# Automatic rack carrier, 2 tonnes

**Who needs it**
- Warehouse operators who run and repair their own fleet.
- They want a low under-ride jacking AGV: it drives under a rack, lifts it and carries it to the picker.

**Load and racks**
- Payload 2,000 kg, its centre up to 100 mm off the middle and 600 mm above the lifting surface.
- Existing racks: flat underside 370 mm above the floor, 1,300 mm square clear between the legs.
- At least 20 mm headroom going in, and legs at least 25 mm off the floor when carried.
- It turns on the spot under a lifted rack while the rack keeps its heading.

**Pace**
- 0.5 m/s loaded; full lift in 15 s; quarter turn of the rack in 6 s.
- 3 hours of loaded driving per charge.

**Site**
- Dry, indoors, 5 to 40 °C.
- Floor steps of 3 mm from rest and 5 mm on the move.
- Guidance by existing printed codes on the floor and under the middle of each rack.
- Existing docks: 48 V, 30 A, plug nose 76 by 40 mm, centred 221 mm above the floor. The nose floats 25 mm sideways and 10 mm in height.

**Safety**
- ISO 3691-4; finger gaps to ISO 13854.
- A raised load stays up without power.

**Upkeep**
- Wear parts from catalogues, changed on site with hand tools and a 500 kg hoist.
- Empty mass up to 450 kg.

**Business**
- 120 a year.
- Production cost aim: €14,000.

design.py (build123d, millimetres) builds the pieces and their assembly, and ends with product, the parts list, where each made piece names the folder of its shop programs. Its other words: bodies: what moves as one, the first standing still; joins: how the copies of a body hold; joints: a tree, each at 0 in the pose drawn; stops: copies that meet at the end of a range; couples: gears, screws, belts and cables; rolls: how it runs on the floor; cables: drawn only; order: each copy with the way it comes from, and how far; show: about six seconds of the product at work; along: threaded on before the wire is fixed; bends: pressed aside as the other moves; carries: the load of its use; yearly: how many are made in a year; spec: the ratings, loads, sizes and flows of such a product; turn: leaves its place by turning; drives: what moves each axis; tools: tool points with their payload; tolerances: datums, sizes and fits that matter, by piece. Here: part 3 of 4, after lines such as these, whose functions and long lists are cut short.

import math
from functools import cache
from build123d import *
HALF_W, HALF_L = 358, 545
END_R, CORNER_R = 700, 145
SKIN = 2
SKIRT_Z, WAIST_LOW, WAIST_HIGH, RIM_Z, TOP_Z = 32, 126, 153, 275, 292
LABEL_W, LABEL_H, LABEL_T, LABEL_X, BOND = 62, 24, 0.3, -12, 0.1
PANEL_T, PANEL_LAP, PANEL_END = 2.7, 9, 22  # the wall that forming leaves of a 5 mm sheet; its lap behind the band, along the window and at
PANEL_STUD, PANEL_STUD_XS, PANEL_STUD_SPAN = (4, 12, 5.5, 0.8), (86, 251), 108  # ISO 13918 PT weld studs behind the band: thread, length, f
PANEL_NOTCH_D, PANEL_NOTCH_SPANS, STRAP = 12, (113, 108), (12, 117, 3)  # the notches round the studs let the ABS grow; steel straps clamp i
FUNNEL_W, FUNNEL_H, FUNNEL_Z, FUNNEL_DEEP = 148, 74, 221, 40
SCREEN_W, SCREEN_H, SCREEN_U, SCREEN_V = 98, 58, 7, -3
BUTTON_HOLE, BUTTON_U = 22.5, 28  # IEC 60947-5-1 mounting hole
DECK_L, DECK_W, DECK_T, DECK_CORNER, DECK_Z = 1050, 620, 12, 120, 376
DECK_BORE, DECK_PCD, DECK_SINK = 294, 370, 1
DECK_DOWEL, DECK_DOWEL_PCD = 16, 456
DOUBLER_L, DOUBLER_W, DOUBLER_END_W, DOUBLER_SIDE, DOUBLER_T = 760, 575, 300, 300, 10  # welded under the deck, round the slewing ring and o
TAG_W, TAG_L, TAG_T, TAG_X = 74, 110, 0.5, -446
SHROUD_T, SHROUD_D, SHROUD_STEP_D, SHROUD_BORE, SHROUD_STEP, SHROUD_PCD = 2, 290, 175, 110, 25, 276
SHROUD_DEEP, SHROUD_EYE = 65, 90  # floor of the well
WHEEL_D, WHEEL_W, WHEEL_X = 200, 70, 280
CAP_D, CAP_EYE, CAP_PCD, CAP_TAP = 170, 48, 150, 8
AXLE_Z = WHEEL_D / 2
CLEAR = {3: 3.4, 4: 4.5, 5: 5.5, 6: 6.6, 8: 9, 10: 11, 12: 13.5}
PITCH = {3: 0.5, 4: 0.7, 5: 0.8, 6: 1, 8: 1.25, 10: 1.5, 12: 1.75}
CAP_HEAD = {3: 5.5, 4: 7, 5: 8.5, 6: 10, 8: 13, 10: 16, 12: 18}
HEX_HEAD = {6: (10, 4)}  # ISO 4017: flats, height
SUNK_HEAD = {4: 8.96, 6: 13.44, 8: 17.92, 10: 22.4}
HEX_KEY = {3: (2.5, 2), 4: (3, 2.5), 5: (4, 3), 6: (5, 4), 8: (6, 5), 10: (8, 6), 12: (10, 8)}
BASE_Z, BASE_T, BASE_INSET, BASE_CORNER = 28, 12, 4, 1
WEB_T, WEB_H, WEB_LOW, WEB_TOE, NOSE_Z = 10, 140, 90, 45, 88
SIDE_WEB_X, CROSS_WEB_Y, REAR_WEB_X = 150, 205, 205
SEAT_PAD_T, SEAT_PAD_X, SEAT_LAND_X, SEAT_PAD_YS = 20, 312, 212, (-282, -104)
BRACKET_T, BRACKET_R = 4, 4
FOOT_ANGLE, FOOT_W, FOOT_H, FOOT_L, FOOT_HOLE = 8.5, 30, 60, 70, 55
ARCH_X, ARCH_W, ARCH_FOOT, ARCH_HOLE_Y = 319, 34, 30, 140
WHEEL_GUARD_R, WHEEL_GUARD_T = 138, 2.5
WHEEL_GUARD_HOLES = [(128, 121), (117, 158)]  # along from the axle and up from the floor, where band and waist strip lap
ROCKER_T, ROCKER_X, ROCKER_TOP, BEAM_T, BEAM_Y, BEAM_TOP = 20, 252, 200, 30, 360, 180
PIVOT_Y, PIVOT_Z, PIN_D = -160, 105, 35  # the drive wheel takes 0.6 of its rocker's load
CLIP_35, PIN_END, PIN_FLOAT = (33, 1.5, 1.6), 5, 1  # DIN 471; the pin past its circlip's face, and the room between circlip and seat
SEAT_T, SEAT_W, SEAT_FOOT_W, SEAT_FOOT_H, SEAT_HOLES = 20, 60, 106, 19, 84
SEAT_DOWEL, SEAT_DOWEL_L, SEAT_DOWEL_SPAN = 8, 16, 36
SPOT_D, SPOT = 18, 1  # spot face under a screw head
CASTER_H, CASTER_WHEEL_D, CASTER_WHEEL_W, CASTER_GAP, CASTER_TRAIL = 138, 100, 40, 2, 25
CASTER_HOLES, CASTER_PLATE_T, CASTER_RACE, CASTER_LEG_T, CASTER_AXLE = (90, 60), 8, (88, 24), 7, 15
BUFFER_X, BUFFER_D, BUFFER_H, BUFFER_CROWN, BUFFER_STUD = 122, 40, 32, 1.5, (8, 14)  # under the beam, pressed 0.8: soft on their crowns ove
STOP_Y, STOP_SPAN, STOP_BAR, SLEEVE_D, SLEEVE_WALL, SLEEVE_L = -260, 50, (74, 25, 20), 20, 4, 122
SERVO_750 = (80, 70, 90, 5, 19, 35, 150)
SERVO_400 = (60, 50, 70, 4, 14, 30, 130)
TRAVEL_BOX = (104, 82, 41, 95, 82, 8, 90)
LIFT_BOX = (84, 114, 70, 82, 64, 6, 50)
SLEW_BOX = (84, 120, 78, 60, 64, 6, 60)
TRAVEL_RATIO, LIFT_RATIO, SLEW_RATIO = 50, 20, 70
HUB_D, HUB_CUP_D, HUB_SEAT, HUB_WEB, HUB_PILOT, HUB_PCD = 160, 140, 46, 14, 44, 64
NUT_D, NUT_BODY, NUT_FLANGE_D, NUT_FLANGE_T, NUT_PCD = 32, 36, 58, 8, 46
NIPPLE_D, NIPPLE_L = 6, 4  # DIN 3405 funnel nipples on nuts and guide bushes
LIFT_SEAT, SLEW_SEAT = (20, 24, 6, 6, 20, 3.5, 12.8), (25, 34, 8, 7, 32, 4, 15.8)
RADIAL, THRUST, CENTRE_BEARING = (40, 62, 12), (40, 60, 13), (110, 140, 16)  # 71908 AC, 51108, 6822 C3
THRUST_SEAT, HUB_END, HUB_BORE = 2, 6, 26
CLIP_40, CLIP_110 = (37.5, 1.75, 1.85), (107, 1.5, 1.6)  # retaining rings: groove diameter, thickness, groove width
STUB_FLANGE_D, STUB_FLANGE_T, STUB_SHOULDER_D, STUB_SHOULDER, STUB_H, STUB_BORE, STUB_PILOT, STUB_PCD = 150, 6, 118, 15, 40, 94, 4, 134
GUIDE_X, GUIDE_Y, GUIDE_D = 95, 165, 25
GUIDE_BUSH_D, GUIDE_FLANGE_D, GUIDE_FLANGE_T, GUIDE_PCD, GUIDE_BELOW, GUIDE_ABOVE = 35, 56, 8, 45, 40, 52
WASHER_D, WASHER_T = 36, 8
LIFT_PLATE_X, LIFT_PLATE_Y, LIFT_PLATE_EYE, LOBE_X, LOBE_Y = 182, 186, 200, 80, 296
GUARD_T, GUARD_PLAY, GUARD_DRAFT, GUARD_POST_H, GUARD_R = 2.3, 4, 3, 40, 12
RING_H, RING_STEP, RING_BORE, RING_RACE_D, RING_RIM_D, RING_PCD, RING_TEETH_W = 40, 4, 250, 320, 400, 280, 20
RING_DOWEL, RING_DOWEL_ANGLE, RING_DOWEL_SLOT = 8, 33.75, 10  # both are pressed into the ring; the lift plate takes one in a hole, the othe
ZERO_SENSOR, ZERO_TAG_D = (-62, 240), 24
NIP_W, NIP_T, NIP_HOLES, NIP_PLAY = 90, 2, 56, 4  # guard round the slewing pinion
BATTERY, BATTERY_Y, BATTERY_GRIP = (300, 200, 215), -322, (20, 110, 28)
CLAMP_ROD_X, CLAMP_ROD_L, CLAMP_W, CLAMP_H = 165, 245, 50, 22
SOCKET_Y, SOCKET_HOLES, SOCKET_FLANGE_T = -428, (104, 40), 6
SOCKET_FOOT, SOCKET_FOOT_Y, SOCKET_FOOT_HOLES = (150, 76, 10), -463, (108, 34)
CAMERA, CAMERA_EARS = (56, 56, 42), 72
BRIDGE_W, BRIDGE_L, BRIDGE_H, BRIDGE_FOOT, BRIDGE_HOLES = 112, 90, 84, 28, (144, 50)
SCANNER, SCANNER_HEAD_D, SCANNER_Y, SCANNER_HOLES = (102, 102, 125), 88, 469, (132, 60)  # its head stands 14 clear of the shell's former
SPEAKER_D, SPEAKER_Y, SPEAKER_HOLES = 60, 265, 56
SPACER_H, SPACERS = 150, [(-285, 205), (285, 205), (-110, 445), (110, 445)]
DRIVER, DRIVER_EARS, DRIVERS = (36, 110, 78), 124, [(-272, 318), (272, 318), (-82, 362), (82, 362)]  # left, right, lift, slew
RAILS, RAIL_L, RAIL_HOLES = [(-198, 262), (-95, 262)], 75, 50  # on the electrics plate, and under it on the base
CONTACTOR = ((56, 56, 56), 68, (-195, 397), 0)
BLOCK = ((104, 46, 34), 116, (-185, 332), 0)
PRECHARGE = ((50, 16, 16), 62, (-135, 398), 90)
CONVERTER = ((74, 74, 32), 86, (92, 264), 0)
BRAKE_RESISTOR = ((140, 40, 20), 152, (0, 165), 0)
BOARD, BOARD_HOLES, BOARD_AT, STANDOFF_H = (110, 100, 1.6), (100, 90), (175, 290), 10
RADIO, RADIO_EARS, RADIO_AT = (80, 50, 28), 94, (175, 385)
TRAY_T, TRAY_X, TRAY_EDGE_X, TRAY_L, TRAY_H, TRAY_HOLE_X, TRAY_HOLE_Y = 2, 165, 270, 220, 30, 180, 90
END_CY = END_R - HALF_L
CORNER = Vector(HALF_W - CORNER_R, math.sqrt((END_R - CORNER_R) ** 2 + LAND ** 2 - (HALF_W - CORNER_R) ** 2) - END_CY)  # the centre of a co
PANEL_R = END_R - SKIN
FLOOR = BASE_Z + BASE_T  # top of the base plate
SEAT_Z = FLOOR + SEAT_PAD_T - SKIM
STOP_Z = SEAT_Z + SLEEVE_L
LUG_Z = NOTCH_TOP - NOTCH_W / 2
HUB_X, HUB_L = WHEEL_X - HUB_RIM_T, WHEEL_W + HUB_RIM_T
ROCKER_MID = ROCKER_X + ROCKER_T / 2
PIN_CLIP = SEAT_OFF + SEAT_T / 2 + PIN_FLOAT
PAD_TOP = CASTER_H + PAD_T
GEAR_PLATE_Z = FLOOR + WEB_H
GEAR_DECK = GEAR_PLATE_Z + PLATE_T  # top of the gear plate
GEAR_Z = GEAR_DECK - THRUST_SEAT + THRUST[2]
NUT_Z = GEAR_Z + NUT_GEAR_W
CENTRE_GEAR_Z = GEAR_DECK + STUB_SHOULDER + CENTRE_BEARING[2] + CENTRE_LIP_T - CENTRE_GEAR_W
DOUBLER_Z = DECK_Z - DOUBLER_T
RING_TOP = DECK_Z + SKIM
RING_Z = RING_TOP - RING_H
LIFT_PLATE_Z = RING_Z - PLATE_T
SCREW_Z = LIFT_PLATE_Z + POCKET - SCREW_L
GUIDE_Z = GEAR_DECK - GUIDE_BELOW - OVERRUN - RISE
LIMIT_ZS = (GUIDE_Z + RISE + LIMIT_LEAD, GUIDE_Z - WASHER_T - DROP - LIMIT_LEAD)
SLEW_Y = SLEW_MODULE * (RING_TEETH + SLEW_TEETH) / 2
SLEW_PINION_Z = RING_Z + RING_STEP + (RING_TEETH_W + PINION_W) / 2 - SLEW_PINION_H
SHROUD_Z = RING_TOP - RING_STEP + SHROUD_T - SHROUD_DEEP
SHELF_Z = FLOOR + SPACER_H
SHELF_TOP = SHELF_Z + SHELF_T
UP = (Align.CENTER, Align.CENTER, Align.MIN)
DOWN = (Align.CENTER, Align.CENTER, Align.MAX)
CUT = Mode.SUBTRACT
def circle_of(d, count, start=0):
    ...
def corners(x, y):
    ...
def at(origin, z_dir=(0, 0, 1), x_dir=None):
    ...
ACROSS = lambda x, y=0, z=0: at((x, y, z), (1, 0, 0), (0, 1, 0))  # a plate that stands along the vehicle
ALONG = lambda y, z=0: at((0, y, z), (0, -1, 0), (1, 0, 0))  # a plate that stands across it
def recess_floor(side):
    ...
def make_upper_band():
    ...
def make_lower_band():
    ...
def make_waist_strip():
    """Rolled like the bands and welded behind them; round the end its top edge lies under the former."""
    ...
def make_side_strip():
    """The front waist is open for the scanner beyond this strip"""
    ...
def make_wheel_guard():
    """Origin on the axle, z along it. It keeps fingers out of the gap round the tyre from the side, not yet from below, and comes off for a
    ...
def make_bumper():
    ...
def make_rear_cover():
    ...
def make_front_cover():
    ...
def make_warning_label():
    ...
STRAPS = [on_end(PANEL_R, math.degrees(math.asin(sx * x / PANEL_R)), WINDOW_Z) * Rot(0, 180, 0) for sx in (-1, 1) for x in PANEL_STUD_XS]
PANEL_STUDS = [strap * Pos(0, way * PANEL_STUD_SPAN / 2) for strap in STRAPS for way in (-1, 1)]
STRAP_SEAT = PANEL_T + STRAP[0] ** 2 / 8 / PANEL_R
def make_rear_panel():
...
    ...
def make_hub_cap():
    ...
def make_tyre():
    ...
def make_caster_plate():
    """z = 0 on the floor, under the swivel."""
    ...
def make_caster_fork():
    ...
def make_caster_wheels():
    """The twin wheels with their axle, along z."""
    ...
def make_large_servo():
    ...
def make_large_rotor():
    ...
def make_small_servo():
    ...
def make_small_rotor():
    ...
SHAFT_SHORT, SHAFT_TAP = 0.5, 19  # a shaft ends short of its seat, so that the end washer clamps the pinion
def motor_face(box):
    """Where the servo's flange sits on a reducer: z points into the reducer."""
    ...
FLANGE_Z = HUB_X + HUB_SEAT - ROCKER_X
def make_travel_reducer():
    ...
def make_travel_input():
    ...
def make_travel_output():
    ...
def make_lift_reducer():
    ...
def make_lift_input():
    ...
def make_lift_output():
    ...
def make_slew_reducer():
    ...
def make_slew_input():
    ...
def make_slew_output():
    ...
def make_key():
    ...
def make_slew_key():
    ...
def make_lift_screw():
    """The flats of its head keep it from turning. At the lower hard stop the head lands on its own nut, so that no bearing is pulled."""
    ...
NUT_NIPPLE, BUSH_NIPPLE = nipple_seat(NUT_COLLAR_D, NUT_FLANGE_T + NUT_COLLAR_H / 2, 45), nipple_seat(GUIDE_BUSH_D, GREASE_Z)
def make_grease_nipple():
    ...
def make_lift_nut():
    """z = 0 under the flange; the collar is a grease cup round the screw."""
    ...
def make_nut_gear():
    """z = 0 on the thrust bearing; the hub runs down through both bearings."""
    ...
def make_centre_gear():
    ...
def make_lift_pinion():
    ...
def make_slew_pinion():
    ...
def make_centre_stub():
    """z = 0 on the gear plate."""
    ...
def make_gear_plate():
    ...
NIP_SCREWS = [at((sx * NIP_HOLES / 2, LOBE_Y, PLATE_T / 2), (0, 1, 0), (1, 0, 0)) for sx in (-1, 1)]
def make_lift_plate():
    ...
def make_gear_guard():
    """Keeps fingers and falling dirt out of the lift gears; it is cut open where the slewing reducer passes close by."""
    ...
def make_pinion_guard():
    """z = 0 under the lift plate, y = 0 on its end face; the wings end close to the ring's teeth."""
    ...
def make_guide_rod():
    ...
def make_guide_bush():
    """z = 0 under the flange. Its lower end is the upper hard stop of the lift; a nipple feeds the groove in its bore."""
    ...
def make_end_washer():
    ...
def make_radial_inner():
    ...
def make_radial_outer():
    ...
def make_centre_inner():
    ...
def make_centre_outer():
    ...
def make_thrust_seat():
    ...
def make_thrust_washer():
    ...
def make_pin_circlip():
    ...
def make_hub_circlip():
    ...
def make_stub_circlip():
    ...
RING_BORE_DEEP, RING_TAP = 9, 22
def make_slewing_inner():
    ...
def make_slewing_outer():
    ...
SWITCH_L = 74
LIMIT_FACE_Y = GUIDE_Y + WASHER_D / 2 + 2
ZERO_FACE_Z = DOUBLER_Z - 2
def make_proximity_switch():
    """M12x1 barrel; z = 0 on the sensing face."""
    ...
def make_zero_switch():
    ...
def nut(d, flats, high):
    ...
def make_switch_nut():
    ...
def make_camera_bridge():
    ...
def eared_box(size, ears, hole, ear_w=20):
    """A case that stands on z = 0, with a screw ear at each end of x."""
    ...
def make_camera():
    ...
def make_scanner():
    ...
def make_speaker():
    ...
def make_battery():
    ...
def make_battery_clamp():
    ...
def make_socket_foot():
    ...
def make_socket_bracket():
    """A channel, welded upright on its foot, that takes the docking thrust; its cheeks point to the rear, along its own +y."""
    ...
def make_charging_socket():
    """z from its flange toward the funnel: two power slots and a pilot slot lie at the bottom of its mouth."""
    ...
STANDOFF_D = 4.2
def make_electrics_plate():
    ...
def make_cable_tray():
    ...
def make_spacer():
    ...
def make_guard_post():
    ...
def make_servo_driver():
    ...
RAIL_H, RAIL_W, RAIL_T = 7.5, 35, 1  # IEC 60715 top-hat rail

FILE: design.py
def make_din_rail():
    with BuildPart() as rail:
        with BuildSketch(Plane.XZ):
            half = [(13.5, 0), (13.5, RAIL_H - RAIL_T), (RAIL_W / 2, RAIL_H - RAIL_T), (RAIL_W / 2, RAIL_H), (12.5, RAIL_H), (12.5, RAIL_T)]
            Polygon(*half, *[(-x, z) for x, z in half[::-1]], align=None)
        extrude(amount=RAIL_L / 2, both=True)
        with Locations((0, -RAIL_HOLES / 2), (0, RAIL_HOLES / 2)):
            Hole(CLEAR[4] / 2)
    return rail.part


# Units on the rails: width along the rail, length across it, height above it, width of the nose between the shoulders
MODULES = {"Breaker": (27, 86, 68, 45), "Precharge relay": (17.5, 86, 58, 45), "Fuse holder": (8, 86, 56, 45), "Safety relay": (45, 99, 114.5, 55), "End stop": (6, 46, 28, 30)}
ROWS = (["End stop", "Breaker", "Precharge relay", "Fuse holder", "End stop"], ["End stop", "Safety relay", "End stop"])
MODULE_GAP, SHOULDER = 0.5, 10


def on_rails(name):
    """The places of a unit: each row stands in the middle of its rail."""
    places = []
    for (x, y), z, row in zip(RAILS, (SHELF_TOP, FLOOR), ROWS):
        steps = [MODULES[unit][0] + MODULE_GAP for unit in row]
        places += [Pos(x, y - sum(steps) / 2 + sum(steps[:k]) + steps[k] / 2, z) for k, unit in enumerate(row) if unit == name]
    return places


def rail_module(name):
    """Clipped over both lips of the rail; its terminals lie in the ends and shoulders."""
    wide, length, high, nose = MODULES[name]
    half = [(RAIL_W / 2, RAIL_H), (RAIL_W / 2, RAIL_H - RAIL_T), (RAIL_W / 2 - 0.6, RAIL_H - RAIL_T), (RAIL_W / 2 + 1, 3), (length / 2, 3), (length / 2, high - SHOULDER), (nose / 2, high - SHOULDER), (nose / 2, RAIL_H + high)]
    with BuildPart(mode=Mode.PRIVATE) as module:
        with BuildSketch(Plane.XZ):
            Polygon(*half, *[(-x, z) for x, z in half[::-1]], align=None)
        extrude(amount=wide / 2, both=True)
    return module.part


def make_breaker():
    return rail_module("Breaker")


def make_precharge_relay():
    return rail_module("Precharge relay")


def make_fuse_holder():
    return rail_module("Fuse holder")


def make_safety_relay():
    return rail_module("Safety relay")


def make_end_stop():
    return rail_module("End stop")


STUD_D, STUD_H, STUD_X = 16, 14, 14  # a main terminal with its lug, under its boot


def make_contactor():
    size, ears, *_ = CONTACTOR
    with BuildPart() as contactor:
        add(eared_box(size, ears, CLEAR[4]))
        with Locations((-STUD_X, 0, size[2]), (STUD_X, 0, size[2])):
            Cylinder(STUD_D / 2, STUD_H, align=UP)
    return contactor.part


def make_terminal_block():
    return eared_box(*BLOCK[:2], CLEAR[4])


def make_precharge_resistor():
    return eared_box(*PRECHARGE[:2], CLEAR[4], 14)


def make_converter():
    return eared_box(*CONVERTER[:2], CLEAR[4])


def make_brake_resistor():
    return eared_box(*BRAKE_RESISTOR[:2], CLEAR[4])


def make_controller_board():
    with BuildPart() as board:
        with BuildSketch():
            Rectangle(BOARD[0], BOARD[1])
            add(discs(grid(BOARD_HOLES), 3.2), mode=CUT)
        extrude(amount=BOARD[2])
    return board.part


def make_standoff():
    return round_piece([(3, 0), (STANDOFF_D, 0), (STANDOFF_D, STANDOFF_H), (3, STANDOFF_H)])


def make_radio():
    with BuildPart() as radio:
        add(eared_box(RADIO, RADIO_EARS, CLEAR[4]))
        with Locations((-25, 0, RADIO[2]), (25, 0, RADIO[2])):
            Cylinder(4.5, 55, align=UP)
    return radio.part


# ---------------------------------------------------------------- buttons and screen
BUTTON_DEEP, BARREL = 42, 14


def button_body(collar):
    """A 22 mm operator; z = 0 on the panel's face."""
    return round_piece([(0, -BARREL), (22, -BARREL), (22, 0), (29, 0), (29, collar), (0, collar)], (4,))


def make_contact_block():
    """The ring nut and contacts behind each operator."""
    with BuildPart() as block:
        add(round_piece([(22, -BARREL - 2), (30, -BARREL - 2), (30, -PANEL_T), (22, -PANEL_T)]))
        with Locations((0, 0, -BARREL - 2)):
            Box(30, 34, BUTTON_DEEP - BARREL - 2, align=DOWN)
    return block.part


def make_stop_switch():
    return button_body(12)


def make_stop_button():
    with BuildPart() as head:
        add(round_piece([(0, 12), (18, 12), (18, 17), (40, 17), (40, 27), (0, 27)]))
        fillet(head.edges().sort_by(Axis.Z)[-1], 5)
    return head.part


def make_key_switch():
    with BuildPart() as switch:
        add(button_body(10))
        with Locations((0, 0, 10)):
            Box(2.5, 20, 14, align=UP)
    return switch.part


def make_main_switch_knob():
    with BuildPart() as knob:
        add(button_body(6))
        with BuildSketch(Plane.XY.offset(6)):
            SlotOverall(44, 12)
        extrude(amount=14)
    return knob.part


MAIN_SWITCH_D, MAIN_SWITCH_DEEP = 44, 38


def make_main_switch():
    """Its body screws onto the knob's barrel from behind the panel."""
    with BuildPart() as switch:
        add(round_piece([(0, -MAIN_SWITCH_DEEP), (MAIN_SWITCH_D, -MAIN_SWITCH_DEEP), (MAIN_SWITCH_D, -PANEL_T), (22, -PANEL_T), (22, -BARREL - 2), (0, -BARREL - 2)]))
        with Locations((-STUD_X, 0, -MAIN_SWITCH_DEEP), (STUD_X, 0, -MAIN_SWITCH_DEEP)):
            Cylinder(STUD_D / 2 - 1, STUD_H, align=DOWN)
    return switch.part


def make_reset_button():
    with BuildPart() as button:
        add(button_body(8))
        Cylinder(11, 10, align=UP)
    return button.part


def make_touchscreen():
    """z = 0 on the panel's face; the glass stands in the window, the case bears on the panel's back."""
    with BuildPart() as screen:
        with BuildSketch():
            RectangleRounded(SCREEN_W, SCREEN_H - 1, 3.5)
        extrude(amount=-PANEL_T)
        with BuildSketch(Plane.XY.offset(-PANEL_T)):
            RectangleRounded(SCREEN_W + 12, SCREEN_H + 8, 4)
        extrude(amount=-24)
    return screen.part


# ---------------------------------------------------------------- standard fasteners
@cache
def screw(kind, d, length):
    """ISO 4017 hexagon, ISO 4762 cap, ISO 10642 countersunk or ISO 7380 button head."""
    if kind == "ISO4017":
        with BuildPart(mode=Mode.PRIVATE) as bolt:
            add(nut(d, *HEX_HEAD[d]))
            add(round_piece([(0, -length), (d - PITCH[d], -length), (d, PITCH[d] / 2 - length), (d, HEX_HEAD[d][1]), (0, HEX_HEAD[d][1])]))
        return bolt.part
    if kind == "ISO4762":
        head, top, key = [(d, 0), (CAP_HEAD[d], 0), (CAP_HEAD[d], 0.9 * d), (CAP_HEAD[d] - 0.2 * d, d), (0, d)], d, HEX_KEY[d][0]
    elif kind == "ISO10642":
        head, top, key = [(d, (d - SUNK_HEAD[d]) / 2), (SUNK_HEAD[d], 0), (0, 0)], 0, HEX_KEY[d][1]
    else:
        head, top, key = [(d, 0), (1.9 * d, 0), (1.9 * d, 0.08 * d), (1.45 * d, 0.38 * d), (0.8 * d, 0.55 * d), (0, 0.55 * d)], 0.55 * d, HEX_KEY[d][1]
    with BuildPart(mode=Mode.PRIVATE) as fastener:
        add(round_piece([(0, -length), (d - PITCH[d], -length), (d, PITCH[d] / 2 - length)] + head))
        with BuildSketch(Plane.XY.offset(top)):
            RegularPolygon(key / 2, 6, major_radius=False)
        extrude(amount=-0.45 * d, mode=CUT)
    return fastener.part


def dowel(d, length):
    return round_piece([(0, 0), (d, 0), (d, length), (0, length)], (1, 2))


def make_nut_washer():
    return round_piece([(5.3, 0), (10, 0), (10, 1), (5.3, 1)])

def make_clamp_rod():
    return round_piece([(0, -CLAMP_ROD_L), (8, -CLAMP_ROD_L), (8, 0), (0, 0)])


def lock_nut(d, flats, hexagon, high):
    with BuildPart(mode=Mode.PRIVATE) as locking:
        add(nut(d, flats, hexagon))
        add(round_piece([(d, hexagon), (0.94 * flats, hexagon), (0.8 * flats, high), (d, high)]))
    return locking.part


def make_clamp_nut():
    return lock_nut(8, 13, 6.8, 9.2)


def make_panel_nut():
    return lock_nut(4, 7, 3.2, 5)


# ---------------------------------------------------------------- where the pieces stand
SIDES = (-1, 1)  # -x, +x
ENDS = (Rot(0, 0, 0), Rot(0, 0, 180))  # rear, front
on = lambda points, z: [Pos(x, y, z) for x, y in points]
UNDER = Rot(180, 0, 0)
PINS = [ACROSS(sx * ROCKER_MID, PIVOT_Y, PIVOT_Z) for sx in SIDES] + [ALONG(BEAM_Y, PIVOT_Z)]
CASTER_PLACES = [Pos(x, y) * Rot(0, 0, 90 * (y > 0)) for x, y in CASTERS]  # the screws stand on both sides of the rocker or beam
TRAVEL = [at((sx * ROCKER_X, 0, AXLE_Z), (sx, 0, 0), (0, 1, 0)) for sx in SIDES]
LIFT_DRIVE = at((*LIFT_PINION, GEAR_PLATE_Z), x_dir=(-1, 0, 0))
SLEW_DRIVE = at((0, SLEW_Y, LIFT_PLATE_Z), x_dir=(0, 1, 0))
SERVOS = [at((place * motor_face(TRAVEL_BOX)).position, (0, -1, 0), (1, 0, 0)) for place in TRAVEL] + [at((LIFT_DRIVE * motor_face(LIFT_BOX)).position, (1, 0, 0), (0, 1, 0))]
SLEW_SERVO = at((SLEW_DRIVE * motor_face(SLEW_BOX)).position, (0, -1, 0), (0, 0, -1))
MESH = Rot(0, 0, 45)  # both pinions, turned into mesh
PINIONS = [Pos(*LIFT_PINION, GEAR_Z + 1) * MESH, Pos(0, SLEW_Y, SLEW_PINION_Z) * MESH]
WASHERS = [Pos(x, y, GUIDE_Z) * UNDER for x, y in GUIDES] + [place * Pos(0, 0, seat[1]) for place, seat in zip(PINIONS, (LIFT_SEAT, SLEW_SEAT))]
BUSHES = [Pos(x, y, GEAR_DECK) * ENDS[x < 0] for x, y in GUIDES]  # nipples outward
cased = lambda case, z: Pos(*case[2], z) * Rot(0, 0, case[3])
LIMITS = [at((GUIDE_X, LIMIT_FACE_Y, z), (0, -1, 0)) for z in LIMIT_ZS]
BUTTONS = [recess_floor(-1) * Pos(-BUTTON_U, 0)] + [ENDS[1] * recess_floor(side) * Pos(u, 0) for side, u in FRONT_BUTTONS]
SCREEN = recess_floor(1) * Pos(SCREEN_U, SCREEN_V)
SOCKET = ALONG(SOCKET_Y - BRACKET_T, FUNNEL_Z)
CAMERAS = [Pos(0, 0, FLOOR + BRIDGE_H), Pos(0, 0, FLOOR + BRIDGE_H - BRACKET_T) * Rot(0, 0, 90) * UNDER]
BATTERY_TOP = FLOOR + BATTERY[2]
BOARD_Z = SHELF_Z + STANDOFF_H

# Screws by their job: standard, thread, length. Those that bear on metal are set with medium threadlocker; those on plastics have a nylon patch
SCREWS = {"Seat screw": ("ISO4762", 10, 35), "Caster screw": ("ISO4762", 8, 20), "Reducer screw": ("ISO4762", 8, 35), "Servo screw": ("ISO4762", 5, 20), "Wheel screw": ("ISO4762", 8, 25),
          "Post screw": ("ISO4762", 12, 35), "Nut screw": ("ISO4762", 5, 20), "Stub screw": ("ISO4762", 5, 20), "Guide screw": ("ISO4762", 5, 20), "Lift drive screw": ("ISO4762", 6, 30),
          "Washer screw": ("ISO10642", 8, 20), "Lift plate screw": ("ISO10642", 8, 25), "Slew drive screw": ("ISO10642", 6, 30), "Small servo screw": ("ISO4762", 4, 16),
          "Ring screw": ("ISO4762", 8, 40), "Deck screw": ("ISO10642", 10, 30), "Centre ring screw": ("ISO7380", 4, 8), "Cover screw": ("ISO10642", 4, 8), "Guard screw": ("ISO7380", 5, 10), "Shell screw": ("ISO4017", 6, 12),
          "Arch screw": ("ISO4762", 6, 12), "Plate screw": ("ISO4762", 6, 12), "Bracket screw": ("ISO4762", 8, 20), "Scanner screw": ("ISO4762", 6, 16), "Socket screw": ("ISO4762", 4, 10),
          "Bridge screw": ("ISO4762", 5, 12), "Tray screw": ("ISO4762", 5, 12), "Camera screw": ("ISO4762", 4, 8), "Speaker screw": ("ISO4762", 4, 12), "Device screw": ("ISO4762", 4, 8),
          "Rail screw": ("ISO7380", 4, 6), "Board screw": ("ISO4762", 3, 6), "Stop screw": ("ISO4762", 10, 160), "Hub cap screw": ("ISO7380", 4, 8),
          "Wheel guard screw": ("ISO7380", 4, 8)}


def copies(piece, places):
    return [place * piece for place in places]


def screws(job, places):
    return copies(screw(*SCREWS[job]), places)


def round_about(places, points, z, turn=Rot()):
    return [place * Pos(x, y, z) * turn for place in places for x, y in points]


if __name__ == "__main__":
    assembly = Compound(children=[
        Pos(0, 0, BASE_Z) * make_base_plate(),  # Base plate-1
        *copies(make_side_web(), [ACROSS(sx * (SIDE_WEB_X + WEB_T / 2), 0, FLOOR) for sx in SIDES]),  # Side web
        ALONG(-CROSS_WEB_Y - WEB_T / 2, FLOOR) * make_rear_web(),  # Rear web-1
        ALONG(CROSS_WEB_Y + WEB_T / 2, FLOOR) * make_front_web(),  # Front web-1
        Pos(0, 0, FLOOR) * make_left_seat_pad(),  # Left seat pad-1
        Pos(0, 0, FLOOR) * make_right_seat_pad(),  # Right seat pad-1
        Pos(0, 0, FLOOR) * make_beam_pad(),  # Beam pad-1
        *copies(make_frame_post(), on(POSTS, FLOOR)),  # Frame post
        *copies(make_lifting_lug(), [at((x, y, LUG_Z), (x, 0, 0), (0, 1, 0)) for x, y in LUGS]),  # Lifting lug
        *copies(dowel(SEAT_DOWEL, SEAT_DOWEL_L), on(SEAT_DOWELS, SEAT_Z - SEAT_DOWEL_L / 2)),  # Seat dowel
        *copies(make_pivot_seat(), SEATS),  # Pivot seat
        *copies(make_pivot_bush(), [seat * Pos(0, 0, SEAT_T / 2) for seat in SEATS]),  # Pivot bush
        *screws("Seat screw", on(SEAT_SCREWS, SEAT_Z + SEAT_FOOT_H - SPOT)),  # Seat screw
        *copies(make_stop_sleeve(), on(SLEEVES, SEAT_Z)),  # Stop sleeve
        *copies(make_stop_bar(), [Pos(sx * ROCKER_MID, STOP_Y, STOP_Z) for sx in SIDES]),  # Stop bar
        *screws("Stop screw", on(SLEEVES, STOP_Z + STOP_BAR[2])),  # Stop screw
        *copies(make_rocker(), [ACROSS(sx * ROCKER_MID) for sx in SIDES]),  # Rocker
        ALONG(BEAM_Y) * make_caster_beam(),  # Caster beam-1
        *copies(make_beam_buffer(), on(BUFFERS, FLOOR + SEAT_PAD_T)),  # Beam buffer
        *copies(make_pivot_boss(), PINS),  # Pivot boss
        *copies(make_pivot_pin(), PINS),  # Pivot pin
        *copies(make_pin_circlip(), [pin * turn * Pos(0, 0, PIN_CLIP + CLIP_35[2] - CLIP_35[1]) for pin in PINS for turn in (UNDER, Rot())]),  # Pin circlip
        *copies(make_caster_pad(), [Pos(0, 0, CASTER_H) * place for place in CASTER_PLACES]),  # Caster pad
        *copies(make_caster_plate(), CASTER_PLACES),  # Caster plate
        *copies(make_caster_fork(), on(CASTERS, 0)),  # Caster fork
        *copies(make_caster_wheels(), [ACROSS(x, y - CASTER_TRAIL, CASTER_WHEEL_D / 2) for x, y in CASTERS]),  # Caster wheels
        *screws("Caster screw", round_about(CASTER_PLACES, grid(CASTER_HOLES), PAD_TOP)),  # Caster screw
        *copies(make_travel_reducer(), TRAVEL),  # Travel reducer
        *copies(make_travel_input(), SERVOS[:2]),  # Travel input
        *copies(make_travel_output(), TRAVEL),  # Travel output
        *screws("Reducer screw", round_about(TRAVEL, grid((TRAVEL_BOX[4],) * 2), ROCKER_T)),  # Reducer screw
        *copies(make_large_servo(), SERVOS),  # Large servo
        *copies(make_large_rotor(), SERVOS),  # Large rotor
        *screws("Servo screw", round_about(SERVOS, circle_of(SERVO_750[2], 4, 45), -8, UNDER)),  # Servo screw
        *copies(make_wheel_hub(), [place * Pos(0, 0, HUB_X - ROCKER_X) for place in TRAVEL]),  # Wheel hub
        *copies(make_tyre(), [place * Pos(0, 0, WHEEL_X - ROCKER_X) for place in TRAVEL]),  # Tyre
        *screws("Wheel screw", round_about(TRAVEL, circle_of(HUB_PCD, 6, 30), FLANGE_Z + HUB_WEB)),  # Wheel screw
        *copies(make_hub_cap(), [place * Pos(0, 0, HUB_X + HUB_L - ROCKER_X) for place in TRAVEL]),  # Hub cap
        *screws("Hub cap screw", round_about(TRAVEL, circle_of(CAP_PCD, 3), HUB_X + HUB_L + SKIN - ROCKER_X)),  # Hub cap screw
        *copies(make_wheel_arch(), [ACROSS(sx * (ARCH_X + ARCH_W / 2), 0, AXLE_Z) for sx in SIDES]),  # Wheel arch
        *screws("Arch screw", on(ARCH_HOLES, FLOOR + SKIN)),  # Arch screw
        Pos(0, 0, GEAR_PLATE_Z) * make_gear_plate(),  # Gear plate-1
        *screws("Post screw", on(POSTS, GEAR_DECK)),  # Post screw
        *copies(make_radial_outer(), on(STATIONS, GEAR_PLATE_Z)),  # Radial outer
        *copies(make_radial_inner(), on(STATIONS, GEAR_PLATE_Z)),  # Radial inner
        *copies(make_thrust_seat(), on(STATIONS, GEAR_DECK - THRUST_SEAT)),  # Thrust seat
        *copies(make_thrust_washer(), on(STATIONS, GEAR_DECK - THRUST_SEAT)),  # Thrust washer
        *copies(make_nut_gear(), on(STATIONS, GEAR_Z)),  # Nut gear
        *copies(make_hub_circlip(), on(STATIONS, GEAR_PLATE_Z - CLIP_40[2])),  # Hub circlip
        *copies(make_lift_nut(), on(STATIONS, NUT_Z)),  # Lift nut
        *copies(make_nut_washer(), round_about(on(STATIONS, NUT_Z), circle_of(NUT_PCD, 4), NUT_FLANGE_T)),  # Nut washer
        *screws("Nut screw", round_about(on(STATIONS, NUT_Z), circle_of(NUT_PCD, 4), NUT_FLANGE_T + 1)),  # Nut screw
        Pos(0, 0, GEAR_DECK) * make_centre_stub(),  # Centre stub-1
        *screws("Stub screw", on(circle_of(STUB_PCD, 4), GEAR_DECK + STUB_FLANGE_T)),  # Stub screw
        Pos(0, 0, GEAR_DECK + STUB_SHOULDER) * make_centre_inner(),  # Centre inner-1
        Pos(0, 0, GEAR_DECK + STUB_SHOULDER) * make_centre_outer(),  # Centre outer-1
        Pos(0, 0, CENTRE_GEAR_Z) * make_centre_gear(),  # Centre gear-1
        Pos(0, 0, GEAR_DECK + STUB_SHOULDER + CENTRE_BEARING[2] + CLIP_110[2] - CLIP_110[1]) * make_stub_circlip(),  # Stub circlip-1
        *copies(make_guide_bush(), BUSHES),  # Guide bush
        *copies(make_grease_nipple(), [place * NUT_NIPPLE for place in on(STATIONS, NUT_Z)] + [place * BUSH_NIPPLE for place in BUSHES]),  # Grease nipple
        *screws("Guide screw", on(GUIDE_SCREWS, GEAR_DECK + GUIDE_FLANGE_T)),  # Guide screw
        LIFT_DRIVE * make_lift_reducer(),  # Lift reducer-1
        SERVOS[2] * make_lift_input(),  # Lift input-1
        Pos(*LIFT_PINION, GEAR_PLATE_Z) * MESH * make_lift_output(),  # Lift output-1
        *screws("Lift drive screw", on(grid((LIFT_BOX[4],) * 2, LIFT_PINION), GEAR_DECK)),  # Lift drive screw
        PINIONS[0] * make_lift_pinion(),  # Lift pinion-1
        PINIONS[1] * make_slew_pinion(),  # Slew pinion-1
        PINIONS[0] * make_key(),  # Key-1
        PINIONS[1] * make_slew_key(),  # Slew key-1
        *copies(make_end_washer(), WASHERS),  # End washer
        *screws("Washer screw", [place * Pos(0, 0, WASHER_T) for place in WASHERS]),  # Washer screw
        *copies(make_guard_post(), on(GUARD_POSTS, GEAR_DECK)),  # Guard post
        Pos(0, 0, GEAR_DECK) * make_gear_guard(),  # Gear guard-1
        Pos(0, LOBE_Y, LIFT_PLATE_Z) * make_pinion_guard(),  # Pinion guard-1
        *screws("Guard screw", on(GUARD_POSTS, GEAR_DECK + GUARD_POST_H + GUARD_T) + [Pos(0, NIP_T, LIFT_PLATE_Z) * place for place in NIP_SCREWS]),  # Guard screw
        *copies(make_lift_screw(), on(STATIONS, SCREW_Z)),  # Lift screw
        *copies(make_guide_rod(), on(GUIDES, GUIDE_Z)),  # Guide rod
        Pos(0, 0, LIFT_PLATE_Z) * make_lift_plate(),  # Lift plate-1
        *screws("Lift plate screw", on(STATIONS + GUIDES, RING_Z)),  # Lift plate screw
        SLEW_DRIVE * make_slew_reducer(),  # Slew reducer-1
        SLEW_SERVO * make_slew_input(),  # Slew input-1
        Pos(0, SLEW_Y, LIFT_PLATE_Z) * MESH * make_slew_output(),  # Slew output-1
        *screws("Slew drive screw", on(grid((SLEW_BOX[4],) * 2, (0, SLEW_Y)), RING_Z)),  # Slew drive screw
        SLEW_SERVO * make_small_servo(),  # Small servo-1
        SLEW_SERVO * make_small_rotor(),  # Small rotor-1
        *screws("Small servo screw", round_about([SLEW_SERVO], circle_of(SERVO_400[2], 4, 45), -8, UNDER)),  # Small servo screw
        *copies(dowel(RING_DOWEL, 24), on(RING_DOWELS, RING_Z - 12)),  # Ring dowel
        Pos(0, 0, RING_Z) * make_slewing_inner(),  # Slewing inner-1
        Pos(0, 0, RING_Z) * make_slewing_outer(),  # Slewing outer-1
        *screws("Ring screw", on(RING_SCREWS, RING_TOP - RING_STEP - RING_BORE_DEEP)),  # Ring screw
        Pos(0, 0, SHROUD_Z) * make_centre_ring(),  # Centre ring-1
        *screws("Centre ring screw", on(circle_of(SHROUD_PCD, 4, 45), SHROUD_Z + SHROUD_DEEP)),  # Centre ring screw
        Pos(0, 0, DECK_Z) * make_deck(),  # Deck-1
        *screws("Deck screw", on(circle_of(DECK_PCD, 8), DECK_Z + DECK_T - DECK_SINK)),  # Deck screw
        Pos(TAG_X, 0, DECK_Z + DECK_T) * make_name_plate(),  # Name plate-1
        Pos(0, 0, DOUBLER_Z) * make_deck_doubler(),  # Deck doubler-1
        *copies(dowel(DECK_DOWEL, DECK_T + DOUBLER_T), on(DECK_DOWELS, DOUBLER_Z)),  # Deck dowel
        *copies(make_zero_tag(), on(ZERO_TAGS, DOUBLER_Z)),  # Zero tag
        *copies(make_proximity_switch(), LIMITS),  # Proximity switch
        Pos(*ZERO_SENSOR, ZERO_FACE_Z) * make_zero_switch(),  # Zero switch-1
        *copies(make_switch_nut(), [at((GUIDE_X, y, z), (0, 1, 0), (1, 0, 0)) for z in LIMIT_ZS for y in (CROSS_WEB_Y - 6, CROSS_WEB_Y + WEB_T)] + [Pos(*ZERO_SENSOR, z) * Rot(0, 0, 30) for z in (RING_Z, LIFT_PLATE_Z - 6)]),  # Switch nut
        Pos(0, 0, FLOOR) * make_camera_bridge(),  # Camera bridge-1
        *screws("Bridge screw", on(grid(BRIDGE_HOLES), FLOOR + BRACKET_T)),  # Bridge screw
        *copies(make_camera(), CAMERAS),  # Camera
        *screws("Camera screw", round_about(CAMERAS, circle_of(CAMERA_EARS, 2), 3)),  # Camera screw
        Pos(0, SPEAKER_Y, FLOOR) * make_speaker(),  # Speaker-1
        *screws("Speaker screw", on(SPEAKER_SCREWS, FLOOR + 3)),  # Speaker screw
        Pos(0, SCANNER_Y, FLOOR) * make_scanner(),  # Scanner-1
        *screws("Scanner screw", on(grid(SCANNER_HOLES, (0, SCANNER_Y)), FLOOR + 5)),  # Scanner screw
        Pos(0, BATTERY_Y, FLOOR) * make_battery(),  # Battery-1
        *copies(make_clamp_rod(), on(CLAMP_RODS, BASE_Z + CLAMP_ROD_L)),  # Clamp rod
        Pos(0, BATTERY_Y, BATTERY_TOP) * make_battery_clamp(),  # Battery clamp-1
        *copies(make_clamp_nut(), on(CLAMP_RODS, BATTERY_TOP + BRACKET_T)),  # Clamp nut
        Pos(0, 0, FLOOR) * make_socket_foot(),  # Socket foot-1
        Pos(0, SOCKET_Y, FLOOR + SOCKET_FOOT[2]) * ENDS[1] * make_socket_bracket(),  # Socket bracket-1
        *screws("Bracket screw", on(SOCKET_FEET, FLOOR + SOCKET_FOOT[2])),  # Bracket screw
        SOCKET * make_charging_socket(),  # Charging socket-1
        *screws("Socket screw", round_about([SOCKET], grid(SOCKET_HOLES), SOCKET_FLANGE_T)),  # Socket screw
        *copies(make_cable_tray(), [Pos(0, 0, GEAR_DECK) * turn for turn in ENDS[::-1]]),  # Cable tray
        *screws("Tray screw", on(TRAY_HOLES, GEAR_DECK + TRAY_T)),  # Tray screw
        *copies(make_spacer(), on(SPACERS, FLOOR)),  # Spacer
        Pos(0, 0, SHELF_Z) * make_electrics_plate(),  # Electrics plate-1
        *screws("Plate screw", on(SPACERS, SHELF_TOP)),  # Plate screw
        *copies(make_servo_driver(), [place * Rot(0, 0, 90) for place in on(DRIVERS, SHELF_TOP)]),  # Servo driver
        Pos(*RADIO_AT, SHELF_TOP) * make_radio(),  # Radio-1
        cased(CONTACTOR, SHELF_TOP) * make_contactor(),  # Contactor-1
        cased(BLOCK, SHELF_TOP) * make_terminal_block(),  # Terminal block-1
        cased(PRECHARGE, SHELF_TOP) * make_precharge_resistor(),  # Precharge resistor-1
        cased(CONVERTER, FLOOR) * make_converter(),  # Converter-1
        cased(BRAKE_RESISTOR, FLOOR) * make_brake_resistor(),  # Brake resistor-1
        *screws("Device screw", on(DRIVER_SCREWS + RADIO_SCREWS + SHELF_EARS, SHELF_TOP + 3) + on(BASE_EARS, FLOOR + 3)),  # Device screw
        *copies(make_din_rail(), on(RAILS[:1], SHELF_TOP) + on(RAILS[1:], FLOOR)),  # DIN rail
        *screws("Rail screw", on(RAIL_SCREWS[:2], SHELF_TOP + RAIL_T) + on(RAIL_SCREWS[2:], FLOOR + RAIL_T)),  # Rail screw
        *copies(make_breaker(), on_rails("Breaker")),  # Breaker
        *copies(make_precharge_relay(), on_rails("Precharge relay")),  # Precharge relay
        *copies(make_fuse_holder(), on_rails("Fuse holder")),  # Fuse holder
        *copies(make_safety_relay(), on_rails("Safety relay")),  # Safety relay
        *copies(make_end_stop(), on_rails("End stop")),  # End stop
        *copies(make_standoff(), on(grid(BOARD_HOLES, BOARD_AT), SHELF_Z)),  # Standoff
        Pos(*BOARD_AT, BOARD_Z) * make_controller_board(),  # Controller board-1
        *screws("Board screw", on(grid(BOARD_HOLES, BOARD_AT), BOARD_Z + BOARD[2])),  # Board screw
        *copies(make_upper_band(), ENDS),  # Upper band
        *copies(make_lower_band(), ENDS),  # Lower band
        *copies(make_shell_rib(), [Pos(0, y) * ENDS[x < 0] for x, y in RIB_HOLES]),  # Shell rib
        *copies(make_shell_former(), [end * Pos(0, 0, WAIST_HIGH) for end in ENDS]),  # Shell former
        *copies(make_cover_tab(), [at((sx * CORNER.X, sy * CORNER.Y, 0), x_dir=(sx * TAB_REACH.X, sy * TAB_REACH.Y, 0)) for sx, sy in corners(1, 1)]),  # Cover tab
        *copies(make_shell_foot(), [end * Pos(0, END_CY, FLOOR) * Rot(0, 0, a) * Pos(0, FOOT_GAP - PANEL_R) for end in ENDS for a in (-FOOT_ANGLE, FOOT_ANGLE)]),  # Shell foot
        *screws("Shell screw", on(RIB_HOLES + FOOT_HOLES, FLOOR + BRACKET_T)),  # Shell screw
        ENDS[0] * make_waist_strip(),  # Waist strip-1
        *copies(make_side_strip(), [ACROSS(sx * (HALF_W - 1.5 * SKIN), 0, AXLE_Z) for sx in SIDES]),  # Side strip
        *copies(make_wheel_guard(), [ACROSS(sx * (HALF_W + WHEEL_GUARD_T / 2), 0, AXLE_Z) for sx in SIDES]),  # Wheel guard
        *screws("Wheel guard screw", [at((sx * (HALF_W + WHEEL_GUARD_T), way * y, z), (sx, 0, 0)) for sx in SIDES for way in SIDES for y, z in WHEEL_GUARD_HOLES]),  # Wheel guard screw
        *copies(make_bumper(), ENDS),  # Bumper
        ENDS[0] * make_rear_panel(),  # Rear panel-1
        ENDS[1] * make_front_panel(),  # Front panel-1
        *copies(make_panel_stud(), [end * stud for end in ENDS for stud in PANEL_STUDS]),  # Panel stud
        *copies(make_panel_strap(), [end * strap * Pos(0, 0, STRAP_SEAT) for end in ENDS for strap in STRAPS]),  # Panel strap
        *copies(make_panel_nut(), [end * stud * Pos(0, 0, STRAP_SEAT + STRAP[2]) for end in ENDS for stud in PANEL_STUDS]),  # Panel nut
        *copies(make_stop_switch(), BUTTONS[:2]),  # Stop switch
        *copies(make_stop_button(), BUTTONS[:2]),  # Stop button
        *copies(make_key_switch(), [BUTTONS[2], BUTTONS[4]]),  # Key switch
        BUTTONS[3] * make_reset_button(),  # Reset button-1
        *copies(make_contact_block(), BUTTONS[:5]),  # Contact block
        BUTTONS[5] * make_main_switch_knob(),  # Main switch knob-1
        BUTTONS[5] * make_main_switch(),  # Main switch-1
        SCREEN * make_touchscreen(),  # Touchscreen-1
        Pos(0, 0, 0) * make_rear_cover(),  # Rear cover-1
        Pos(0, 0, 0) * make_front_cover(),  # Front cover-1
        *screws("Cover screw", on(COVER_HOLES, TOP_Z)),  # Cover screw
        Pos(0, END_CY) * Rot(0, 0, math.degrees((LABEL_X - LABEL_W / 2) / END_R) - 90) * make_warning_label(),  # Warning label-1
    ])


# ---------------------------------------------------------------- the product
def n(piece, *numbers):
    return [f"{piece}-{k}" for k in numbers or (1,)]

def every(piece, count, set_number=1):
    """The copies of one set, where each set has count of them."""
    return n(piece, *range(count * (set_number - 1) + 1, count * set_number + 1))


def made(name, material, finish, **more):
    return {name: {"folder": name.lower().replace(" ", "_"), "material": material, "finish": finish, **more}}


def bought(name, sold_as, finish, grams, material="steel", **more):
    return {name: {"bought": sold_as, "finish": finish, "material": material, "grams": grams, **more}}


def thread(d, start, end, male=False, pitch=None):
    return {"male": male, "d": d, "pitch": pitch or PITCH[d], "from": list(start), "to": list(end)}


def holes(d, points, z, depth):
    return [thread(d, (x, y, z), (x, y, z - depth)) for x, y in points]


def reducer_threads(box, servo):
    face = motor_face(box)
    return holes(box[5], corners(box[4] / 2, box[4] / 2), 0, 2.5 * box[5]) + [thread(servo[3], (face * Pos(x, y, 0)).position, (face * Pos(x, y, 3 * servo[3])).position) for x, y in circle_of(servo[2], 4, 45)]


S355, DC01, C45, CRMO, BRONZE = "structural steel S355", "steel DC01", "steel C45", "alloy steel 42CrMo4", "phosphor bronze"
BLACK, WHITE, FRAME, OXIDE, ZINC = "#1e1e20 paint", "#e6e6e2 paint", "#2a2b2e paint", "blackened steel", "zinc steel"
LARGE_SERVO = "servo motor 48 V 750 W 3000 rpm 2.39 N m with encoder and 24 V brake"
SMALL_SERVO = "servo motor 48 V 400 W 3000 rpm 1.27 N m with encoder and 24 V brake"
TRAVEL_UNIT = f"right-angle planetary reducer size {TRAVEL_BOX[0]} {TRAVEL_RATIO}:1 for a wheel load of 1000 kg"
LIFT_UNIT, SLEW_UNIT = (f"right-angle planetary reducer size {box[0]} {ratio}:1" for box, ratio in ((LIFT_BOX, LIFT_RATIO), (SLEW_BOX, SLEW_RATIO)))
CASTER_UNIT = f"twin-wheel swivel castor 2 x {CASTER_WHEEL_D} x {CASTER_WHEEL_W}, cast polyurethane on steel cores, tapped top plate, 800 kg"
RING_UNIT = "sealed four-point slewing bearing 250 x 438 x 40, 144 outer teeth module 3"
STOP_UNIT = "emergency stop push button 22 mm with 40 mm head"
MAIN_UNIT = "battery isolator switch 48 V 150 A, lockable, 22 mm mounting"
RING_NUT_THREAD = [thread(22, (0, 0, -PANEL_T), (0, 0, -BARREL - 2), False, 1)]
SWITCH_THREAD = [thread(12, (0, 0, 0), (0, 0, 8 - SWITCH_L), True, 1)]
BARREL_THREAD = [thread(22, (0, 0, -1), (0, 0, -BARREL), True, 1)]

PIECES = {
    **made("Base plate", S355, FRAME, threads=holes(8, CLAMP_RODS, BASE_T, BASE_T)), **made("Side web", S355, FRAME), **made("Rear web", S355, FRAME), **made("Front web", S355, FRAME), **made("Frame post", S355, FRAME),
    **made("Left seat pad", S355, FRAME), **made("Right seat pad", S355, FRAME), **made("Beam pad", S355, FRAME), **made("Lifting lug", S355, FRAME), **made("Stop bar", S355, OXIDE), **made("Stop sleeve", S355, OXIDE),
    **made("Pivot seat", S355, OXIDE), **made("Rocker", S355, FRAME), **made("Caster beam", S355, FRAME), **made("Caster pad", S355, FRAME), **made("Pivot boss", S355, FRAME), **made("Pivot pin", CRMO, "steel"),
    **made("Wheel hub", C45, BLACK), **made("Hub cap", DC01, BLACK), **made("Wheel arch", DC01, BLACK), **made("Wheel guard", "aluminium 5052-H32", BLACK), **made("Gear plate", S355, OXIDE), **made("Lift plate", S355, OXIDE),
    **made("Nut gear", CRMO, OXIDE), **made("Centre gear", CRMO, OXIDE), **made("Lift pinion", CRMO, OXIDE), **made("Slew pinion", CRMO, OXIDE), **made("Centre stub", C45, OXIDE),
    **made("Lift nut", BRONZE, "bronze"), **made("Lift screw", CRMO, "steel"), **made("Guide rod", "hardened shaft steel", OXIDE), **made("Guide bush", BRONZE, "bronze"), **made("End washer", C45, OXIDE),
    **made("Deck", S355, "#262426 paint"), **made("Deck doubler", S355, "#262426 paint"), **made("Name plate", "aluminium 5052-H32", "aluminium"), **made("Centre ring", "aluminium 1050-H14", "#343234 paint"),
    **made("Upper band", DC01, WHITE), **made("Lower band", DC01, WHITE), **made("Shell rib", DC01, WHITE), **made("Shell foot", DC01, WHITE), **made("Shell former", DC01, WHITE),
    **made("Waist strip", DC01, "#101412 paint"), **made("Side strip", DC01, "#101412 paint"), **made("Cover tab", DC01, WHITE), **made("Panel strap", DC01, ZINC),
    **made("Rear cover", "ABS", "#1e1e20 plastic"), **made("Front cover", "ABS", "#1e1e20 plastic"), **made("Gear guard", "ABS", "#1e1e20 plastic"), **made("Pinion guard", DC01, BLACK),
    **made("Rear panel", "ABS", "#1e1e20 plastic"), **made("Front panel", "ABS", "#1e1e20 plastic"),
    **made("Camera bridge", DC01, BLACK), **made("Battery clamp", DC01, ZINC), **made("Socket bracket", DC01, BLACK), **made("Socket foot", S355, BLACK), **made("Cable tray", DC01, BLACK), **made("Electrics plate", DC01, ZINC),
    **made("Controller board", "FR4", "green plastic"),
    **bought("Grease nipple", "funnel grease nipple DIN 3405 A M6", ZINC, 2, threads=[thread(NIPPLE_D, (0, 0, 0), (0, 0, -NIPPLE_L), True)]),
    **bought("Pivot bush", "flanged solid bronze bush with graphite plugs 35 x 41 x 23, 50 MPa", "bronze", 78, BRONZE),
    **bought("Beam buffer", "crowned polyurethane buffer 40 x 32, 85 Shore A, 1.4 kN/mm, with M8 stud", "#b5651d rubber", 75, "rubber", threads=[thread(BUFFER_STUD[0], (0, 0, 0), (0, 0, -BUFFER_STUD[1]), True)]),
    **bought("Panel stud", "weld stud ISO 13918 PT M4x12", "copper", 1.3, threads=[thread(PANEL_STUD[0], (0, 0, PANEL_STUD[3]), (0, 0, PANEL_STUD[1]), True)]),
    **bought("Caster plate", CASTER_UNIT, ZINC, 720, threads=holes(8, grid(CASTER_HOLES), CASTER_H, CASTER_PLATE_T)), **bought("Caster fork", CASTER_UNIT, ZINC, 1500), **bought("Caster wheels", CASTER_UNIT, "#8a3a1c plastic", 2200, "polyurethane"),
    **bought("Tyre", "press-on polyurethane tyre 200 x 70 x 160 on a steel band, 900 kg", "#1c1c1c plastic", 1700, "polyurethane"),
    **bought("Large servo", LARGE_SERVO, "black paint", 2600, "aluminium"), **bought("Large rotor", LARGE_SERVO, "steel", 700),
    **bought("Small servo", SMALL_SERVO, "black paint", 1400, "aluminium"), **bought("Small rotor", SMALL_SERVO, "steel", 400),
    **bought("Travel reducer", TRAVEL_UNIT, "dark grey paint", 5200, threads=reducer_threads(TRAVEL_BOX, SERVO_750)), **bought("Travel input", TRAVEL_UNIT, "steel", 350),
    **bought("Travel output", TRAVEL_UNIT, OXIDE, 1700, threads=holes(8, circle_of(HUB_PCD, 6, 30), FLANGE_Z, 16)),
    **bought("Lift reducer", LIFT_UNIT, "aluminium", 3400, "aluminium", threads=reducer_threads(LIFT_BOX, SERVO_750)), **bought("Lift input", LIFT_UNIT, "steel", 300),
    **bought("Lift output", LIFT_UNIT, "steel", 700, threads=holes(8, [(0, 0)], GEAR_Z + 1 - GEAR_PLATE_Z + LIFT_SEAT[1] - SHAFT_SHORT, SHAFT_TAP)),
    **bought("Slew reducer", SLEW_UNIT, "aluminium", 3400, "aluminium", threads=reducer_threads(SLEW_BOX, SERVO_400)), **bought("Slew input", SLEW_UNIT, "steel", 180),
    **bought("Slew output", SLEW_UNIT, "steel", 700, threads=holes(8, [(0, 0)], SLEW_PINION_Z - LIFT_PLATE_Z + SLEW_SEAT[1] - SHAFT_SHORT, SHAFT_TAP)),
    **bought("Radial outer", "sealed angular contact ball bearing 71908 AC 40 x 62 x 12, 5 kN axial", "steel", 75), **bought("Radial inner", "sealed angular contact ball bearing 71908 AC 40 x 62 x 12, 5 kN axial", "steel", 37),
    **bought("Thrust seat", "thrust ball bearing 51108 40 x 60 x 13", "steel", 75), **bought("Thrust washer", "thrust ball bearing 51108 40 x 60 x 13", "steel", 45),
    **bought("Centre outer", "ball bearing 6822-2RS C3 110 x 140 x 16", "steel", 310), **bought("Centre inner", "ball bearing 6822-2RS C3 110 x 140 x 16", "steel", 190),
    **bought("Hub circlip", "circlip DIN 471 40 x 1.75", OXIDE, 6, "spring steel", flexible=True), **bought("Stub circlip", "spiral retaining ring (circlip) 110 x 1.5", OXIDE, 32, "spring steel", flexible=True),
    **bought("Pin circlip", "circlip DIN 471 35 x 1.5", OXIDE, 4, "spring steel", flexible=True), **bought("Key", "parallel key DIN 6885 A 6 x 6 x 20", "steel", 5),
    **bought("Slew key", "parallel key DIN 6885 A 8 x 7 x 32", "steel", 13),
    **bought("Slewing inner", RING_UNIT, OXIDE, 8300, threads=holes(4, circle_of(SHROUD_PCD, 4, 45), RING_H - RING_STEP, 10)), **bought("Slewing outer", RING_UNIT, OXIDE, 15600, threads=holes(10, circle_of(DECK_PCD, 8), RING_H, RING_TAP)),
    **bought("Proximity switch", "inductive safety sensor M12x1 24 V, 4 mm, two OSSD outputs, PL d", "chrome", 30, "brass", threads=SWITCH_THREAD),
    **bought("Zero switch", "coded RFID safety switch M12x1 24 V, two OSSD outputs, PL e", "chrome", 30, "brass", threads=SWITCH_THREAD), **bought("Zero tag", "coded RFID actuator 24 x 10 for flush mounting in steel", "yellow plastic", 6, "PA6"),
    **bought("Camera", "QR code camera 24 V 3 W with ring light, RS-485", "black plastic", 160, "aluminium"), **bought("Speaker", "voice alarm speaker 24 V 2 W", "black plastic", 110, "ABS"),
    **bought("Scanner", "safety laser scanner 24 V 7 W, 3 m, four field sets on two antivalent input pairs, two OSSD outputs and a warning output", "#1a1a1a plastic", 1150, "aluminium"),
    **bought("Battery", "LiFePO4 battery pack 48 V 50 Ah with BMS protection, thermistor and 125 A fuse", "#24476e paint", 25000),
    **bought("Charging socket", "docking charge socket 48 V 30 A with pilot contact and guide mouth", "#2c2c2e plastic", 380, "PA6"),
    **bought("Spacer", "hexagon spacer M6 x 150 male-female", ZINC, 100, threads=[thread(6, (0, 0, 0), (0, 0, -10), True), *holes(6, [(0, 0)], SPACER_H, 14)]),
    **bought("Guard post", "hexagon spacer M5 x 40 male-female", ZINC, 17, threads=[thread(5, (0, 0, 0), (0, 0, -10), True), *holes(5, [(0, 0)], GUARD_POST_H, 14)]),
    **bought("Servo driver", "servo driver 48 V 20 A, 60 A peak, CANopen, STO, limit inputs, encoder output, brake output and chopper", "#202226 paint", 420, "aluminium"), **bought("Radio", "Wi-Fi serial client 24 V 2 W, RS-485", "grey plastic", 150, "ABS"),
    **bought("DIN rail", "top-hat rail IEC 60715 35 x 7.5 x 75", ZINC, 26), **bought("End stop", "rail end stop 6 wide", "grey plastic", 6, "PA6"), **bought("Breaker", "DC circuit breaker 100 A", "white plastic", 170, "PA6"),
    **bought("Contactor", "sealed DC contactor 150 A with 24 V coil and mirror contact", "black plastic", 430, "PA6"),
    **bought("Terminal block", "distribution terminal block 150 A with negative bar and fuses of 50, 50, 50 and 30 A", "blue plastic", 260, "PA6"),
    **bought("Fuse holder", "fuse terminal 8 wide with a 5 x 20 fuse, 6.3 A", "grey plastic", 20, "PA6"), **bought("Precharge relay", "relay module 48 V DC 6 A with 24 V coil", "grey plastic", 70, "PA6"),
    **bought("Precharge resistor", "aluminium-clad resistor 22 ohm 50 W", "aluminium", 35, "aluminium"), **bought("Brake resistor", "aluminium-clad brake resistor 2 ohm 100 W", "aluminium", 230, "aluminium"),
    **bought("Converter", "potted DC-DC converter 48 V to 24 V 120 W", "aluminium", 300, "aluminium"),
    **bought("Safety relay", "configurable safety relay 24 V, 45 wide, for stop buttons, contact edges, three OSSD pairs and two encoders, with delayed and antivalent outputs", "yellow plastic", 320, "PA6"),
    **bought("Bumper", "safety contact edge 16 x 9, rubber, 24 V, cut to length", "#2b2b2b rubber", 170, "rubber"),
    **bought("Stop switch", STOP_UNIT, "#8a6a2a plastic", 18, "PA6", threads=BARREL_THREAD), **bought("Stop button", STOP_UNIT, "#e02438 plastic", 14, "PA6"),
    **bought("Key switch", "key operator 22 mm", "chrome", 45, "zinc", threads=BARREL_THREAD), **bought("Reset button", "push operator 22 mm", "blue plastic", 16, "PA6", threads=BARREL_THREAD),
    **bought("Contact block", "two-pole switch contact block 24 V 6 A with 22 mm ring nut", "black plastic", 35, "PA6", threads=RING_NUT_THREAD),
    **bought("Main switch", MAIN_UNIT, "black plastic", 170, "PA6", threads=RING_NUT_THREAD), **bought("Main switch knob", MAIN_UNIT, "#c8202a plastic", 25, "PA6", threads=BARREL_THREAD),
    **bought("Touchscreen", "touch display 4.3 inch 24 V 3 W, RS-485", "#a9cdea plastic", 190, "ABS"), **bought("Warning label", "self-adhesive vinyl label 62 x 24", "#f2c500 plastic", 1, "PVC"),
    "Switch nut": {"bought": "ISO4035 M12x1"}, "Clamp rod": {"bought": f"ROD M8x{CLAMP_ROD_L}"}, "Clamp nut": {"bought": "ISO7040 M8"}, "Standoff": {"bought": f"STANDOFF M3x{STANDOFF_H}"},
    "Seat dowel": {"bought": f"ISO2338 {SEAT_DOWEL}x{SEAT_DOWEL_L}"}, "Ring dowel": {"bought": "ISO2338 8x24"}, "Deck dowel": {"bought": f"ISO2338 {DECK_DOWEL}x{DECK_T + DOUBLER_T}", "finish": OXIDE},
    "Nut washer": {"bought": "ISO7089 M5"}, "Panel nut": {"bought": "ISO10511 M4"},
    **{job: {"bought": f"{kind} M{d}x{length}", "finish": OXIDE if job in ("Deck screw", "Centre ring screw", "Cover screw", "Wheel screw", "Hub cap screw", "Guard screw", "Wheel guard screw") else ZINC} for job, (kind, d, length) in SCREWS.items()},
}

X, Y, Z = [1, 0, 0], [0, 1, 0], [0, 0, 1]
NX, NY, NZ = [-1, 0, 0], [0, -1, 0], [0, 0, -1]
HANDS = (("left", 1, -1), ("right", 2, 1))
FOUR = (1, 2, 3, 4)
caster_top = lambda k: n("Caster pad", k) + n("Caster plate", k) + every("Caster screw", 4, k)
BODIES = {"chassis": n("Base plate")}
for hand, k, _ in HANDS:
    BODIES[f"{hand} rocker"] = n("Rocker", k) + n("Pivot boss", k) + n("Pivot pin", k) + every("Pin circlip", 2, k) + caster_top(k) + n("Travel reducer", k) + every("Reducer screw", 4, k) + n("Large servo", k) + every("Servo screw", 4, k)
    BODIES[f"{hand} wheel"] = n("Travel output", k) + n("Wheel hub", k) + n("Tyre", k) + every("Wheel screw", 6, k) + n("Hub cap", k) + every("Hub cap screw", 3, k)
    BODIES[f"{hand} rotor"] = n("Large rotor", k) + n("Travel input", k)
BODIES["beam"] = n("Caster beam") + n("Pivot boss", 3) + n("Pivot pin", 3) + every("Pin circlip", 2, 3) + caster_top(3) + caster_top(4)
for k in FOUR:
    BODIES[f"fork {k}"], BODIES[f"caster {k}"] = n("Caster fork", k), n("Caster wheels", k)
    BODIES[f"nut {k}"] = n("Nut gear", k) + n("Lift nut", k) + every("Nut screw", 4, k) + every("Nut washer", 4, k) + n("Grease nipple", k) + n("Radial inner", k) + n("Thrust washer", k) + n("Hub circlip", k)
BODIES |= {
    "centre gear": n("Centre gear") + n("Centre outer"),
    "lift pinion": n("Lift output") + n("Lift pinion") + n("Key", 1) + n("End washer", 5) + n("Washer screw", 5),
    "lift rotor": n("Large rotor", 3) + n("Lift input"),
    "lift": n("Lift plate") + every("Lift screw", 4) + every("Guide rod", 4) + every("End washer", 4) + every("Washer screw", 4) + every("Lift plate screw", 8) + n("Slew reducer") + every("Slew drive screw", 4)
    + n("Small servo") + every("Small servo screw", 4) + every("Ring dowel", 2) + n("Slewing inner") + every("Ring screw", 8) + n("Centre ring") + every("Centre ring screw", 4) + n("Zero switch") + n("Switch nut", 5, 6)
    + n("Pinion guard") + n("Guard screw", 4, 5),
    "slew pinion": n("Slew output") + n("Slew pinion") + n("Slew key") + n("End washer", 6) + n("Washer screw", 6),
    "slew rotor": n("Small rotor") + n("Slew input"),
    "deck": n("Deck") + n("Slewing outer") + every("Deck screw", 8) + n("Name plate") + n("Deck doubler") + every("Deck dowel", 8) + every("Zero tag", 2),
}


def hinge(name, parent, place, axis, moves=None, **more):
    return {"name": name, "type": "hinge", "on": parent, "moves": moves or name, "at": list(place), "axis": axis, **more}
